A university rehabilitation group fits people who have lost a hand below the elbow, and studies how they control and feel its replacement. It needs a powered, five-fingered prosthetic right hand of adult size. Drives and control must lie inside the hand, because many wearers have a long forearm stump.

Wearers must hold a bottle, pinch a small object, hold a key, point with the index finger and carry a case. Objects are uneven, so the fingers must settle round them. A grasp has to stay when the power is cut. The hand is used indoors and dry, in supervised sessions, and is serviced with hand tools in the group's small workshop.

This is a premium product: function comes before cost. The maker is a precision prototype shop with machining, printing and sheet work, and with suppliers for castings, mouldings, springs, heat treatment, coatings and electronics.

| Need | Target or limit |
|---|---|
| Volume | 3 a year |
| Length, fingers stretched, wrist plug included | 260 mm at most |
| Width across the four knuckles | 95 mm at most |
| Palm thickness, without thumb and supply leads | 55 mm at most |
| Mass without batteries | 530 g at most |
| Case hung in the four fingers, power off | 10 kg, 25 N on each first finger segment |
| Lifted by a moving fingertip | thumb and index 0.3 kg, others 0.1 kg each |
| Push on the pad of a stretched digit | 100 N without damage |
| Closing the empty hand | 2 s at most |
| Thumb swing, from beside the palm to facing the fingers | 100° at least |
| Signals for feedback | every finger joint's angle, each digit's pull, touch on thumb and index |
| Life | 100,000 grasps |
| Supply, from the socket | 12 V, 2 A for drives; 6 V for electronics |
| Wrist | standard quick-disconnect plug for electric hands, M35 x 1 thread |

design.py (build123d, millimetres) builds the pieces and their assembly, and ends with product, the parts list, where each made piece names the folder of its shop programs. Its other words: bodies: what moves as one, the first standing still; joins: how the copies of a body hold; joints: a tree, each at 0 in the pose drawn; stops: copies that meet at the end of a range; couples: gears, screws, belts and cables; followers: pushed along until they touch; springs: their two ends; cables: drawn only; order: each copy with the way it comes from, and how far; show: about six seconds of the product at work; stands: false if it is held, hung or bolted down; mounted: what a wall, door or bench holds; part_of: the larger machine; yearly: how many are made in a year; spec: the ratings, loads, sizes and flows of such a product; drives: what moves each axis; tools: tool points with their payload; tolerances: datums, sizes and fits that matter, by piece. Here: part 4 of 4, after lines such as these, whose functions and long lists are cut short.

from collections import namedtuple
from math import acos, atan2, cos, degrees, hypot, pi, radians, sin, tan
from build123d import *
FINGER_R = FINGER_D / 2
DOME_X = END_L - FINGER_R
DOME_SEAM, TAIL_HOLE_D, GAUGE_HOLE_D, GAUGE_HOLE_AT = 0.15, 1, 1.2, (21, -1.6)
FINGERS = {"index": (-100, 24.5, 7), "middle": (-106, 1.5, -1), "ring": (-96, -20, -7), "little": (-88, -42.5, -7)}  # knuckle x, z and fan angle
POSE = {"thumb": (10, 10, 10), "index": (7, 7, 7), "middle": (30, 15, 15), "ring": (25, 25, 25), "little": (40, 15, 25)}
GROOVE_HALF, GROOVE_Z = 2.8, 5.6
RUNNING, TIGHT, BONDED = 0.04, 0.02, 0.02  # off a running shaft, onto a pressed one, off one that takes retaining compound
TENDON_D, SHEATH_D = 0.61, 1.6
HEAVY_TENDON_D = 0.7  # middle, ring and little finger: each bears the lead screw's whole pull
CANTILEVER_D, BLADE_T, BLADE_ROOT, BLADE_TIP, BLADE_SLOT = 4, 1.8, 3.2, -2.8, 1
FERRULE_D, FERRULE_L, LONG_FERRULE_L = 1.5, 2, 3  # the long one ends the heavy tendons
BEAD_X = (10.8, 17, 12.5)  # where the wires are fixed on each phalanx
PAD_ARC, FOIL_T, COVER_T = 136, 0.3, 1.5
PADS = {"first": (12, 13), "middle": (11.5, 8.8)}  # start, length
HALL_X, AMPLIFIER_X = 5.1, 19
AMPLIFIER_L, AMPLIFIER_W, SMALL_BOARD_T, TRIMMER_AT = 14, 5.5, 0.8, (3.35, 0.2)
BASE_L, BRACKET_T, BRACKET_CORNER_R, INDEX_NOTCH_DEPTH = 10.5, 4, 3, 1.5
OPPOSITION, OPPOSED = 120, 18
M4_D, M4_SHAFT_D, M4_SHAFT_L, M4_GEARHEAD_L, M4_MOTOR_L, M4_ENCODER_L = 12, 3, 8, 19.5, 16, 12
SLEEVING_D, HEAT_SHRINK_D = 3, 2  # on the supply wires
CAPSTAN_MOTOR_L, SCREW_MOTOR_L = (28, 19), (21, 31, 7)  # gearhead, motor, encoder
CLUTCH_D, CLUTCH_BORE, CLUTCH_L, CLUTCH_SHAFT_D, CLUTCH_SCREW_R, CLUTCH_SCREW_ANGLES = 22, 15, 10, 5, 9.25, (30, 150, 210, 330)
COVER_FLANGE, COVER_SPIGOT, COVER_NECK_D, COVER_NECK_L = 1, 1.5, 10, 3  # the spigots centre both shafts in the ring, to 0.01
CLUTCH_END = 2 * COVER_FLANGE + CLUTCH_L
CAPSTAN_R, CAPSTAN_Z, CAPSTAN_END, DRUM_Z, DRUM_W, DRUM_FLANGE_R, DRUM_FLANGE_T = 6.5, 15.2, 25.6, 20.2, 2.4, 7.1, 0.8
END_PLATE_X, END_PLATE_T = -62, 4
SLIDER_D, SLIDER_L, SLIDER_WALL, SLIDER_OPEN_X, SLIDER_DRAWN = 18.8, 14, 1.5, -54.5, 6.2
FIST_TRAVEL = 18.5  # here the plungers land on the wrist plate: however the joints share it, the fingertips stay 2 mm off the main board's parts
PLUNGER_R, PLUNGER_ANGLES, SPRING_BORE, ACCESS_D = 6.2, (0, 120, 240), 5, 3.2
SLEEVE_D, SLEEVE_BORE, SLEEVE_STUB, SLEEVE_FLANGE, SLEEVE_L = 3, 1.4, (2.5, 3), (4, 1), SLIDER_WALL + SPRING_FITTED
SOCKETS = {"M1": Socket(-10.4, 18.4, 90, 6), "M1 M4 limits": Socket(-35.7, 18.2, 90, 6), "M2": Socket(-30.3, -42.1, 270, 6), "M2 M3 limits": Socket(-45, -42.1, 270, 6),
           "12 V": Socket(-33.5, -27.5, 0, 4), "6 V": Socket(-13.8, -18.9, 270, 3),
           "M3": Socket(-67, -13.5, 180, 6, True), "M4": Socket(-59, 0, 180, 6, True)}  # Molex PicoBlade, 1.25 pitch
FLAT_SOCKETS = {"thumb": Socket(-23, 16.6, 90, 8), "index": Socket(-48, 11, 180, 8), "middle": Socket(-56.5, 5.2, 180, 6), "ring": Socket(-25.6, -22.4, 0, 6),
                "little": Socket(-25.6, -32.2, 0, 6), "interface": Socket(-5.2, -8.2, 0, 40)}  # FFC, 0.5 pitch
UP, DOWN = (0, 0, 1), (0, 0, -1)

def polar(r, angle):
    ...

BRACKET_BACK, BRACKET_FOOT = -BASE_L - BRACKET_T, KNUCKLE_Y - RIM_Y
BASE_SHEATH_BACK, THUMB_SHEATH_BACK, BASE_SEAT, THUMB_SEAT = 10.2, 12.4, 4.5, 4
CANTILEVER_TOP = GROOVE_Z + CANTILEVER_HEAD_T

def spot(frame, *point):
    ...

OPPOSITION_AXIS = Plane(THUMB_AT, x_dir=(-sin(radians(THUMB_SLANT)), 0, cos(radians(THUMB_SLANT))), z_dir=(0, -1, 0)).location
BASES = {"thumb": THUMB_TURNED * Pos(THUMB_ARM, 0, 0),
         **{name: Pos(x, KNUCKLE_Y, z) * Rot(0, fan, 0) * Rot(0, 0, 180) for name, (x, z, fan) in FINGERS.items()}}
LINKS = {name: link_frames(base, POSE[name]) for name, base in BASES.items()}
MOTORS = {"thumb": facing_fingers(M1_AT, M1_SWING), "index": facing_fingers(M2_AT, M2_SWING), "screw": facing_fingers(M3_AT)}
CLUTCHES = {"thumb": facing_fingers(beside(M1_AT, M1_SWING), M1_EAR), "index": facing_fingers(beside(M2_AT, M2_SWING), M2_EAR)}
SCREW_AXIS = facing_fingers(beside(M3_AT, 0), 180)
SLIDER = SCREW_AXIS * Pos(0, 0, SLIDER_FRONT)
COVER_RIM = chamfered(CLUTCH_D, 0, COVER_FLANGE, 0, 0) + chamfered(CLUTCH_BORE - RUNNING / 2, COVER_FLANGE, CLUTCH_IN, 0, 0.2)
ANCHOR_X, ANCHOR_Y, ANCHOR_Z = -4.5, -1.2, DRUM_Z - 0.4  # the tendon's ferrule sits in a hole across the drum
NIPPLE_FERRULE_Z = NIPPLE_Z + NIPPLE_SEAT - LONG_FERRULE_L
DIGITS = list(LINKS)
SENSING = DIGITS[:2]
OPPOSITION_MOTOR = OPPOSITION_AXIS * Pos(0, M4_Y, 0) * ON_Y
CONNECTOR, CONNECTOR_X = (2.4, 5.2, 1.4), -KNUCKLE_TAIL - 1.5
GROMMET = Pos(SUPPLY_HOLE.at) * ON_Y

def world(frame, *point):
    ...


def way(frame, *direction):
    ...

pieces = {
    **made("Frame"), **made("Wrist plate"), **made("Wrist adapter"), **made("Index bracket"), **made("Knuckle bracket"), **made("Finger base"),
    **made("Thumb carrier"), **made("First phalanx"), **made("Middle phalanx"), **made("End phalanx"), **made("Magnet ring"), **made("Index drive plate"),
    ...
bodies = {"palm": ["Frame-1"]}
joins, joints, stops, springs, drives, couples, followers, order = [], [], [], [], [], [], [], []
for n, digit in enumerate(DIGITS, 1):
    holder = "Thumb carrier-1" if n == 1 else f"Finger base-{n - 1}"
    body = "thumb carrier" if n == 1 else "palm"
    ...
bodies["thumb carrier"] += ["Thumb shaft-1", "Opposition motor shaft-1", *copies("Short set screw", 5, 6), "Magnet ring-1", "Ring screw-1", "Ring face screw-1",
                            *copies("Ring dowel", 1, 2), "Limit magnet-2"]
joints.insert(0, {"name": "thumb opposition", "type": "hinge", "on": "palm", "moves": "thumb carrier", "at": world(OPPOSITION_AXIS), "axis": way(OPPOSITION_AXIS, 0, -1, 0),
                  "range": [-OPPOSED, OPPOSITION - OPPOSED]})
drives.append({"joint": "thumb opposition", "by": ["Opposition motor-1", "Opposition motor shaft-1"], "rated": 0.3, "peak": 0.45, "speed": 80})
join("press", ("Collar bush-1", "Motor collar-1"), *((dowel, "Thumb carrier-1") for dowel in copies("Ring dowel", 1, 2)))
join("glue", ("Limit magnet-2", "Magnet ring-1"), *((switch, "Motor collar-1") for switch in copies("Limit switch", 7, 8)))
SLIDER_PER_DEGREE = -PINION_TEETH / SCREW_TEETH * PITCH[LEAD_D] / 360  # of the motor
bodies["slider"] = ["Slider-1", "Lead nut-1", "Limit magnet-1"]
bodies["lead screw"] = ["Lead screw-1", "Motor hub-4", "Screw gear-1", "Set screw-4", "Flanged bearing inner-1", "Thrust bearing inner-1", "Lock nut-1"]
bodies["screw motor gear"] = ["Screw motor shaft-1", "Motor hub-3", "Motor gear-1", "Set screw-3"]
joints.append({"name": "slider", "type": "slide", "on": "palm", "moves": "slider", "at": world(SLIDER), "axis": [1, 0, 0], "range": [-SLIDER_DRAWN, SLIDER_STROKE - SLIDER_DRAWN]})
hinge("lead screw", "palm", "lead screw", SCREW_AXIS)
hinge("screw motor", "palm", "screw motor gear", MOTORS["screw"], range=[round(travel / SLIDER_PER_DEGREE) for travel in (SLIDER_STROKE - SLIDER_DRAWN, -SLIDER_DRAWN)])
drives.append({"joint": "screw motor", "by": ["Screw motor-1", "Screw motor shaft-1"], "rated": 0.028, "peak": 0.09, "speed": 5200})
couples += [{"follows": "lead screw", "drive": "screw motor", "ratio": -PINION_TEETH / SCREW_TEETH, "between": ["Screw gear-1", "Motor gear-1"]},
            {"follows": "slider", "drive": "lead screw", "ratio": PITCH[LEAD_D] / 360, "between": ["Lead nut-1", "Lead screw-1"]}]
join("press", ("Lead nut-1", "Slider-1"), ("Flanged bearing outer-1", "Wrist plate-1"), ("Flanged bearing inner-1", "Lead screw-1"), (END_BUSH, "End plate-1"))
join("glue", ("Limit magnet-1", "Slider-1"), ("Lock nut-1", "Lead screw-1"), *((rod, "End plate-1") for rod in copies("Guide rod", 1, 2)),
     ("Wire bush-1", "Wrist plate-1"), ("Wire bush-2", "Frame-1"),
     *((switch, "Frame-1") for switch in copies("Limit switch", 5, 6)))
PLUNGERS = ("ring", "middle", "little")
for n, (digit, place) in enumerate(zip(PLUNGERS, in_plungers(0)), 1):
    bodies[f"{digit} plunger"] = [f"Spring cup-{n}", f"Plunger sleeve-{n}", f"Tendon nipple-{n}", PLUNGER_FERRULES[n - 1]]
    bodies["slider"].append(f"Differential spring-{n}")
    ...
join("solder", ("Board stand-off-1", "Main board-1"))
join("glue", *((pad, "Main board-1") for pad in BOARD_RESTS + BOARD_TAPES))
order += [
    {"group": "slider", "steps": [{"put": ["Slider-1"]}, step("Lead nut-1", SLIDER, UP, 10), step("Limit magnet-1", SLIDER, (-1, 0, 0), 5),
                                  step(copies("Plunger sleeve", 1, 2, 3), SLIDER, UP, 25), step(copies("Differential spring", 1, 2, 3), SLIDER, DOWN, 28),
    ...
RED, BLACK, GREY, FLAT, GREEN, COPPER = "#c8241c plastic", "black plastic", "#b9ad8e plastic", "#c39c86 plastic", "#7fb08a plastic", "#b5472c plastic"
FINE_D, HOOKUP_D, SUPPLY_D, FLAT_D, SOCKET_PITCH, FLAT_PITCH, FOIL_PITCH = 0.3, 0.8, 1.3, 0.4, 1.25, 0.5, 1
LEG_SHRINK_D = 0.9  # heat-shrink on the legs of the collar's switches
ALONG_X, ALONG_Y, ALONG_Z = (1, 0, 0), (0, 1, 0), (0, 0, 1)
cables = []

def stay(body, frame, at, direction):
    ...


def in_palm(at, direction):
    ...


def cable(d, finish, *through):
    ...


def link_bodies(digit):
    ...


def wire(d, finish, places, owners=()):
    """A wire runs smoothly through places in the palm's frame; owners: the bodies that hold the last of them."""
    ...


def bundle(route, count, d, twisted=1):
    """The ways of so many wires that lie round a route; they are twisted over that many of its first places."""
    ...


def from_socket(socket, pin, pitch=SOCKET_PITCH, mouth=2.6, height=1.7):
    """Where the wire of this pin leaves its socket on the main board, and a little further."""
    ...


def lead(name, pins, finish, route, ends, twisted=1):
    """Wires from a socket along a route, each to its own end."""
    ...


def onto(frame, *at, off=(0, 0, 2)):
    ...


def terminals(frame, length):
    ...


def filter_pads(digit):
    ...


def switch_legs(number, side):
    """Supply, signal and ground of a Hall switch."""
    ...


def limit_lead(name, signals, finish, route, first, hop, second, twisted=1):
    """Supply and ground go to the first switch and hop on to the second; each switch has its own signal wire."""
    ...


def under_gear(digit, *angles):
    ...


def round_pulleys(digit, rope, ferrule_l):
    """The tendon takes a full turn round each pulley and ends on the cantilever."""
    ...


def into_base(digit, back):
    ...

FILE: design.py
# The sheaths bend on 7 mm or more, through 130 degrees for the thumb, 110 for the index, 75 for middle and ring and 220 for the little finger
SHEATH_WAYS = {
    "thumb": [((-18.9, 8.7, 31.4), (0.15, -0.4, 0.9)), ((-17.8, 3.7, 41.2), (0, -0.55, 0.85)), ((-19.5, -2.5, 48.3), (-0.35, -0.7, 0.65)), ((-25.8, -9.8, 53.6), (-0.8, -0.55, 0.3))],
    "index": [((-41.5, 25.4, -15.4), (-0.35, 0.15, 0.95)), ((-48.7, 24.9, -1.8), (-0.55, -0.15, 0.85)), ((-67.2, 14.9, 17.3), (-0.7, -0.55, 0.45)), ((-77.4, 5.1, 21.3), (-0.7, -0.7, 0.15))],
    "middle": [((-74.3, 12.3, -4.9), (-0.8, -0.45, 0.4)), ((-81.5, 6.6, -0.9), (-0.65, -0.65, 0.4)), ((-87.1, 0.9, 1.4), (-0.7, -0.7, 0.15))],
    "ring": [((-73.4, 3.3, -15.1), (-0.75, -0.45, -0.5)), ((-78.4, -0.5, -17.6), (-0.7, -0.65, -0.2))],
    "little": [((-72.5, 14.9, -20.4), (-0.7, 0.05, -0.7)), ((-75.4, 14.8, -27.1), (-0.05, -0.15, -1)), ((-74.1, 12.4, -34.3), (0.3, -0.5, -0.8)), ((-71.7, 6.9, -39.1), (0.2, -0.9, -0.4)),
               ((-71.9, 0.1, -40.5), (-0.3, -0.95, -0.1))],
}
for digit in DIGITS:
    if digit in SENSING:
        frame, rope, ferrule_l = CLUTCHES[digit], TENDON_D, FERRULE_L
        start = [stay(f"{digit} capstan", frame, (ANCHOR_X, y, ANCHOR_Z), ALONG_Y) for y in (ANCHOR_Y - FERRULE_L, 3.5)]
        start += [stay(f"{digit} capstan" if angle > -200 else "palm", frame, (*polar(CAPSTAN_R, angle), ANCHOR_Z + (115 - angle) / 550), (*polar(1, angle - 90), 0)) for angle in range(115, -271, -55)]
        seat = [stay("palm", frame, (x, CAPSTAN_R, DRUM_Z), ALONG_X) for x in (CLUTCH_D / 2 - 2.8, CLUTCH_D / 2 + 0.5)]
    else:
        rope, ferrule_l = HEAVY_TENDON_D, LONG_FERRULE_L
        x, y = polar(PLUNGER_R, PLUNGER_ANGLES[PLUNGERS.index(digit)])
        start = [stay(f"{digit} plunger", SLIDER, (x, y, z), UP) for z in (NIPPLE_FERRULE_Z, SLEEVE_FLANGE[1])]
        seat = [stay("palm", SCREW_AXIS, (x, y, z - END_PLATE_X), UP) for z in (END_PLATE_T - 2.3, END_PLATE_T)]
    back, depth = (THUMB_SHEATH_BACK, THUMB_SEAT) if digit == "thumb" else (BASE_SHEATH_BACK, BASE_SEAT)
    sheath = seat + [in_palm(*place) for place in SHEATH_WAYS[digit]] + [into_base(digit, back + 1), into_base(digit, back - depth + 0.2)]
    cable(SHEATH_D, "stainless steel", *sheath)
    cable(rope, "stainless steel", *start, *sheath, *round_pulleys(digit, rope, ferrule_l))

# Fine wires in the groove of each digit: they arch over the joint pins, where bending doesn't stretch them.
ON_CONNECTOR, ON_SENSOR, ON_AMPLIFIER = (GROOVE_Z + height + FINE_D / 2 for height in (CONNECTOR[2], 0.2, SMALL_BOARD_T))
GROOVE_WAY = [(0, -5.5, 0.8, 7.8), (1, 0, 0.35, 8.6), (1, 7.5, 0.9, 7.3), (1, BEAD_X[0], 0.7, 6.7), (1, 14.3, 0.9, 7.7), (1, 19, 1, 8), (1, 26, 0.6, 7.8),
              (2, 0, 0.35, 8.6), (2, 8, 0.9, 7.3), (2, BEAD_X[1], 0.7, 6.6), (3, 0, 0.35, 8.2), (3, 8, 0.6, 7.1), (3, BEAD_X[2], 0.6, 6.6)]
CROSSOVERS = {2: 8, 4: 8.7, 6: 8}  # by pin: how high a wire rises from the connector to cross its neighbours into its lane


def fine_wire(digit, finish, lane, start, first, last, end):
    """From its start along the groove's way, in its lane, to its end; start and end are (link, x, y, z)."""
    places = [*start, *((link, x, lane * spread, z) for link, x, spread, z in GROOVE_WAY[first:last]), *end]
    wire(FINE_D, finish, [spot(LINKS[digit][link], *at) for link, *at in places], [link_bodies(digit)[link] for link, *_ in places])


def conductor(digit, pin):
    """How far a conductor lies from the middle of its flat lead. From pin 1: 5 V, knuckle, middle and end angle, tension, first and second touch pad if any, ground."""
    return (pin - (FLAT_SOCKETS[digit].ways + 1) / 2) * FLAT_PITCH


def connector_terminal(digit, pin):
    return 0, CONNECTOR_X + 0.7, conductor(digit, pin), ON_CONNECTOR


def foil_terminal(link, number):
    """Ground, supply and signal lie along the edge of a touch foil."""
    start = PADS["first" if link == 1 else "middle"][0]
    return [(link, start + number * FOIL_PITCH, *polar(FINGER_R + 0.35, angle)) for angle in (PAD_ARC / 2 + 12, PAD_ARC / 2)]


for digit in DIGITS:
    sensor, pads = HALL_X - 2.5, AMPLIFIER_X - 6.05
    for pin, lane, y, pad, terminal in ((1, -2.1, -2, -0.1, 2), (FLAT_SOCKETS[digit].ways, 2.1, 2, 1.7, 1)):  # supply and ground hop from sensor to sensor
        halts = [connector_terminal(digit, pin), (1, sensor, y, ON_SENSOR), (1, pads, pad, ON_AMPLIFIER), (2, sensor, y, ON_SENSOR), (3, sensor, y, ON_SENSOR)]
        for start, end, (first, last) in zip(halts, halts[1:], ((0, 2), (2, 4), (4, 8), (8, 11))):
            fine_wire(digit, COPPER, lane, [start], first, last, [end])
        if digit in SENSING:  # and branch off to both touch foils
            fine_wire(digit, COPPER, lane, [halts[2]], 0, 0, foil_terminal(1, terminal))
            fine_wire(digit, COPPER, lane, [halts[3], (2, BEAD_X[0] - 4, y, 7.9)], 0, 0, foil_terminal(2, terminal))
    ends = [(GREEN, 0, 2, [(1, sensor, 0, ON_SENSOR)]), (GREEN, -0.7, 8, [(2, sensor, 0, ON_SENSOR)]), (GREEN, -1.4, 11, [(3, sensor, 0, ON_SENSOR)]), (RED, 0.7, 4, [(1, pads, 0.8, ON_AMPLIFIER)])]
    if digit in SENSING:
        ends += [(GREEN, 2.7, 5, foil_terminal(1, 3)), (GREEN, 1.4, 9, foil_terminal(2, 3))]
    for pin, (finish, lane, last, end) in enumerate(ends, 2):
        rise = [(0, CONNECTOR_X + 1.5, conductor(digit, pin), CROSSOVERS[pin])] if pin in CROSSOVERS else []
        fine_wire(digit, finish, lane, [connector_terminal(digit, pin), *rise], 0, last, end)
    for side in (-1, 1):
        gauge = [(3, x, y + side * 0.16, z) for x, y, z in ((DOME_X, -0.6, 7.2), *((*GAUGE_HOLE_AT, z) for z in (CANTILEVER_TOP + 0.4, GROOVE_Z, 2.4)), (DOME_X + BLADE_T / 2 + 0.25, 0, 2.1))]
        fine_wire(digit, COPPER, side * 0.35, [(1, AMPLIFIER_X + 1.2, side * 0.45 - 1.05, ON_AMPLIFIER), (1, AMPLIFIER_X + 2, side * 0.45 - 1.05, 8.1)], 6, 13, gauge)

# Flat leads, conductor by conductor: places, each with the direction in which the lead is wide
FLAT_WAYS = {
    "thumb": [((-23, -18.6, 24.5), (-1, 0, 0)), ((-22.5, -15.5, 27.5), (-1, 0, 0)), ((-22.5, -14.5, 32), (-1, 0, -0.3)), ((-27, -17.5, 37), (-0.6, 0, -0.8)), ((-33, -20.5, 40.3), (-0.5, 0, -0.9))],
    "index": [((-59, -18.7, 11.3), (0, 0, -1)), ((-62, -18.2, 10.6), (-0.6, 0, -1)), ((-62.6, -15.5, 9.4), (-0.7, 0, -0.7)), ((-62.6, -9, 8.6), (-0.7, 0, -0.7)), ((-66.3, -4.8, 12.3), (-0.7, 0, -0.7)),
              ((-74, -4.9, 20), (-0.7, -0.1, -0.7)), ((-80, -9, 26), (-0.3, -1, -0.3))],
    "middle": [((-65.5, -18.7, 5), (0, 0, -1)), ((-69.5, -17.6, 3.8), (-0.5, 0, -1)), ((-71, -10, 1.5), (-0.5, 0, -1)), ((-76, -4.9, 2), (-0.4, 0, -1)), ((-84, -5, 6.5), (-0.4, -0.4, -1))],
    "ring": [((-18, -18.8, -23.3), ALONG_Z), ((-15.5, -16.6, -24), ALONG_Z), ((-19, -14.3, -23.5), ALONG_Z), ((-40, -13.8, -21), ALONG_Z), ((-60, -12, -19.4), (0, -0.4, 1)),
             ((-71, -11.5, -17), (0, -0.5, 1)), ((-77, -10, -11.5), (0, -1, 0.2))],
    "little": [((-17.5, -18.8, -31.8), ALONG_Z), ((-14, -17, -30), ALONG_Z), ((-17.5, -14.3, -28.3), ALONG_Z), ((-40, -13.8, -28.5), ALONG_Z), ((-58, -11.5, -31), (0, -1, 0.2)),
               ((-67, -10, -31.2), (0, -1, 0))],
}
for digit, route in FLAT_WAYS.items():
    socket, base = FLAT_SOCKETS[digit], BASES[digit]
    over = [(BRACKET_BACK - 0.5, FINGER_R + 0.4), (-BASE_L - 0.7, FINGER_R + 0.5), (CONNECTOR_X - 0.5, ON_CONNECTOR)]
    for pin in range(1, socket.ways + 1):
        aside = conductor(digit, pin)
        places = from_socket(socket, pin, FLAT_PITCH, 3.7, 1) + [Vector(at) + Vector(wide).normalized() * aside for at, wide in route]
        wire(FLAT_D, FLAT, places + [spot(base, x, aside, z) for x, z in over], link_bodies(digit)[:1] * len(over))

# M1: a grey ribbon over the ear of the board
RIBBON_WAY = [(-10.4, -20.3, 27), (-9.8, -20.6, 34), (-9, -18, 38.3), (-8.6, -14, 36.8), (-8.9, -12.8, 28)]
m1_ends = terminals(MOTORS["thumb"], sum(CAPSTAN_MOTOR_L)) + filter_pads("thumb")
for pin, line in enumerate(bundle([(-11, -11.5, 21.5), (-19, -4, 20.8), (-30, -1, 20.5), (-38, -1, 20)], 6, HOOKUP_D), 1):
    over_the_ear = [Vector(at) + (-(pin - 3.5) * 0.98, 0, 0) for at in RIBBON_WAY]
    beyond = [Vector(-49, -2 - pin, 19)] if pin < 3 else [Vector(-46, pin - 1, 17.5)]
    wire(0.95, RED if pin == 6 else GREY, from_socket(SOCKETS["M1"], pin) + over_the_ear + line + beyond + m1_ends[(0, 1, 4, 2, 3, 4)[pin - 1]])

# M2, and the limit switches of M2 and M3: round the lower edge of the board
lead("M2", (1, 2), BLACK, [(-33, -17.3, -46.4), (-37, -13.5, -46), (-50, -8, -46.5), (-67, -8, -46.5), (-70, -9, -43)], terminals(MOTORS["index"], sum(CAPSTAN_MOTOR_L)))
lead("M2", (3, 4, 5), BLACK, [(-30, -17.3, -46.5), (-31, -10, -47.2), (-40, -1, -46), (-57, 3, -43.5), (-63.5, 4, -39.5)], [filter_pads("index")[k] for k in (2, 0, 1)])
limit_lead("M2 M3 limits", (2, 3), BLACK, [(-45, -17.3, -46.6), (-42, -8, -48.5), (-32, -1, -47.5), (-21, -1, -47.3), (-15.5, -5, -47)],
           switch_legs(4, (0, 1, 0)), under_gear("index", 65, 22, -22, -65), switch_legs(3, (0, -1, 0)))
limit_lead("M2 M3 limits", (4, 5), BLACK, [(-46, -17.3, -46.6), (-51, -8, -48.5), (-54.5, 6, -45.5), (-54.5, 17, -37), (-53.5, 20, -26), (-47, 21, -19)],
           switch_legs(5, (0, -1, 0)), [(x, 21.3, -18) for x in (-40, -29.5, -19)], switch_legs(6, (0, -1, 0)))

# M3 and M4: from the sockets under the board, in loops
m3_end = sum(SCREW_MOTOR_L)
lead("M3", (1, 2, 3), RED, [(-74, -15.5, -17), (-75.8, -15.8, -23), (-73, -15, -27), (-69, -13.3, -24), (-66.5, -11, -17.5)],
     terminals(MOTORS["screw"], m3_end) + [onto(MOTORS["screw"], -4, 0, m3_end)])
lead("M3", (4, 5, 6), RED, [(-74, -15.3, -11), (-75.5, -14.5, -7), (-72, -12.5, -4.5), (-66.5, -10.5, -7.5)], [onto(MOTORS["screw"], -2, y, m3_end) for y in (-1.2, 0, 1.2)])
m4_end = M4_GEARHEAD_L + M4_MOTOR_L + M4_ENCODER_L / 2
for pins, shift in (((1, 2, 3), 0), ((4, 5, 6), 1.9)):
    route = [(-64.5 + shift, -13.8, 1 + shift), (-58.5 + shift, -13.8, 7.5), (-53 + shift, -14.8, 15.5), (-53 + shift / 2, -18.3, 19.5 + shift), (-62, -19.3, 16.6 + shift), (-72.8 + shift, -17, 19.2 + shift / 2),
             (-72.5 + shift, -11.5, 24.3), (-66 + shift, -4.5, 25), (-66.5 + shift, -1, 16), (-74 + shift, -1.8, 7)]
    lead("M4", pins, RED, route, [onto(OPPOSITION_MOTOR, k - 1, M4_D / 2, m4_end - shift, off=(0, 1.5, 0)) for k in range(3)])

# The limit switches of M1 and M4: over the thumb's wing, and on behind the frame
limit_lead("M1 M4 limits", (3, 2), RED, [(-31, -19.5, 27), (-23, -17.3, 34.5), (-16.6, -10.5, 38.3), (-11.5, 0, 38.8), (-12, 8, 35), (-14, 9.5, 26), (-14, 9.5, 22.4), (-12.5, 7.5, 20.6), (-8, 1.5, 20.8),
                                         (-2, -0.7, 20.4), (2, -0.7, 20.4), (3.4, -0.7, 20.4)], switch_legs(1, (0, -1, 0)), under_gear("thumb", -65, -22, 22, 65), switch_legs(2, (0, 1, 0)), twisted=5)
under_the_motor = [spot(OPPOSITION_AXIS, *at) for at in ((10.5, 14.5, -7.8), (7.5, 20.5, -9), (0, 21.3, -9), (-8.3, 20.3, -6), (-11.5, 14.5, -1))]
limit_lead("M1 M4 limits", (5, 4), RED, [(-34, -20, 28), (-28, -18.8, 36.8), (-21.4, -10, 40.6), (-14.3, -2, 42), (-11, 5, 39.5), (-17, 11, 33), (-45, 9, 31), (-62, 6.5, 35), (-73, -1, 34.5),
                                         (-75, -6.5, 30.5), (-67, -5, 32.5), (-57.5, -3.3, 39.5)], switch_legs(7, (1, 0, 0)), under_the_motor, switch_legs(8, (1, 0, 0)), twisted=5)
for leg in switch_legs(7, (1, 0, 0)) + switch_legs(8, (1, 0, 0)):
    wire(LEG_SHRINK_D, BLACK, leg)

# Supply: the six wires from the board's two plugs pass the drives in a sleeve, which a cable tie holds behind the grommet.
# Outside they are spliced to the four battery leads, one behind the other and each in heat-shrink
SLEEVED_WAY = [(-10.3, -14, -23.5), (-10, 0, -22.2), (-10, 8, -22.1), (-10, 15, -23.6), *(spot(GROMMET, 0, 0, z) for z in (-5, -2, 2))]
SPLICE_WAY = [(-7, 31, -22), (-3, 32, -19), (1, 32, -16), (5, 32, -13), (9, 32, -10)]
BATTERY_LEADS = ((RED, [(15, 33, -2), (38, 29, 6.3), (60, 34, 11), (85, 42, 15)]), (BLACK, [(16, 33, -7), (38, 28, -0.3), (61, 34, 3.3), (85, 42, 5)]),
                 (BLACK, [(16, 31, -8), (38, 28, -1.6), (61, 34, 2), (85, 42, 3.6)]), (RED, [(15, 31, -5), (38, 28, 2.7), (63, 30, 3.5), (86, 34, 3)]))
wire(SLEEVING_D, BLACK, SLEEVED_WAY)
splices = []
for k, (lane, (finish, route)) in enumerate(zip(bundle(SPLICE_WAY, len(BATTERY_LEADS), HEAT_SHRINK_D), BATTERY_LEADS)):
    splices.append([*lane[:k + 1], (lane[k] + lane[k + 1]) / 2])
    wire(HEAT_SHRINK_D, BLACK, lane[k:k + 2])
    wire(SUPPLY_D, finish, [splices[k][-1], *lane[k + 1:], *route])
plugs = [from_socket(SOCKETS[name], pin) + line for name, count, route in (("12 V", 4, [(-27, -21.5, -26.8), (-17, -21.3, -25.8), (-11, -19.3, -25.3)]), ("6 V", 2, [(-13, -19, -23.3), (-11.5, -16.5, -23.4)]))
         for pin, line in enumerate(bundle(route, count, HOOKUP_D), 1)]
for start, line, k in zip(plugs, bundle(SLEEVED_WAY, len(plugs), HOOKUP_D), (0, 0, 1, 1, 3, 2)):
    wire(HOOKUP_D, RED, start + line + splices[k])


def grasp(opposition, thumb, index, closed):
    """The move to these angles of the opposition and the two knuckles, with the three fingers so far toward the fist."""
    return {"thumb opposition": opposition - OPPOSED, "thumb knuckle": thumb - POSE["thumb"][0], "index knuckle": index - POSE["index"][0],
            "screw motor": round((closed * FIST_TRAVEL - SLIDER_DRAWN) / SLIDER_PER_DEGREE)}


product = {
    "name": "SmartHand five-finger tendon-driven prosthetic hand",
    "yearly": 3,
    "pieces": pieces, "bodies": bodies, "joins": joins, "joints": joints, "stops": stops, "springs": springs, "couples": couples, "followers": followers, "drives": drives,
    "tools": [{"on": f"End phalanx-{n}", "at": world(LINKS[digit][3], DOME_X, FINGER_R, 0), "payload_kg": 0.3 if digit in SENSING else 0.1} for n, digit in enumerate(DIGITS, 1)],
    "cables": cables, "order": order,
    # The cover's spigot and the cam's journal centre the cam between its rollers
    "tolerances": {"Clutch cover": {"features": [{"at": [COVER_RIM[2][0], 0, COVER_FLANGE + COVER_SPIGOT / 2], "size": "h6"}]},
                   "Clutch cam": {"features": [{"at": [(CLUTCH_SHAFT_D - BONDED) / 2, 0, CLUTCH_END], "size": "h6"}]}},
    "show": [{"move": grasp(0, 0, 0, 0), "seconds": 0.6},
             {"move": grasp(85, 0, 0, 0), "seconds": 1},
             {"move": grasp(85, 18, 36, 0.5), "seconds": 1},
             {"move": grasp(10, 0, 20, 0.35), "seconds": 0.9},
             {"move": grasp(10, 0, 65, 1), "seconds": 1},
             {"move": grasp(25, 30, 65, 1), "seconds": 0.6},
             {"move": grasp(OPPOSED, POSE["thumb"][0], POSE["index"][0], SLIDER_DRAWN / FIST_TRAVEL), "seconds": 1.2}],
    "stands": False, "mounted": ["Wrist plug-1"], "part_of": "forearm prosthesis",
    "spec": {"grams": 530, "volts": 12, "loads": [{"on": f"First phalanx-{n}", "newtons": 25, "way": way(LINKS[digit][1], 0, -1, 0)} for n, digit in enumerate(FINGERS, 2)]},  # a case of 10 kg
}
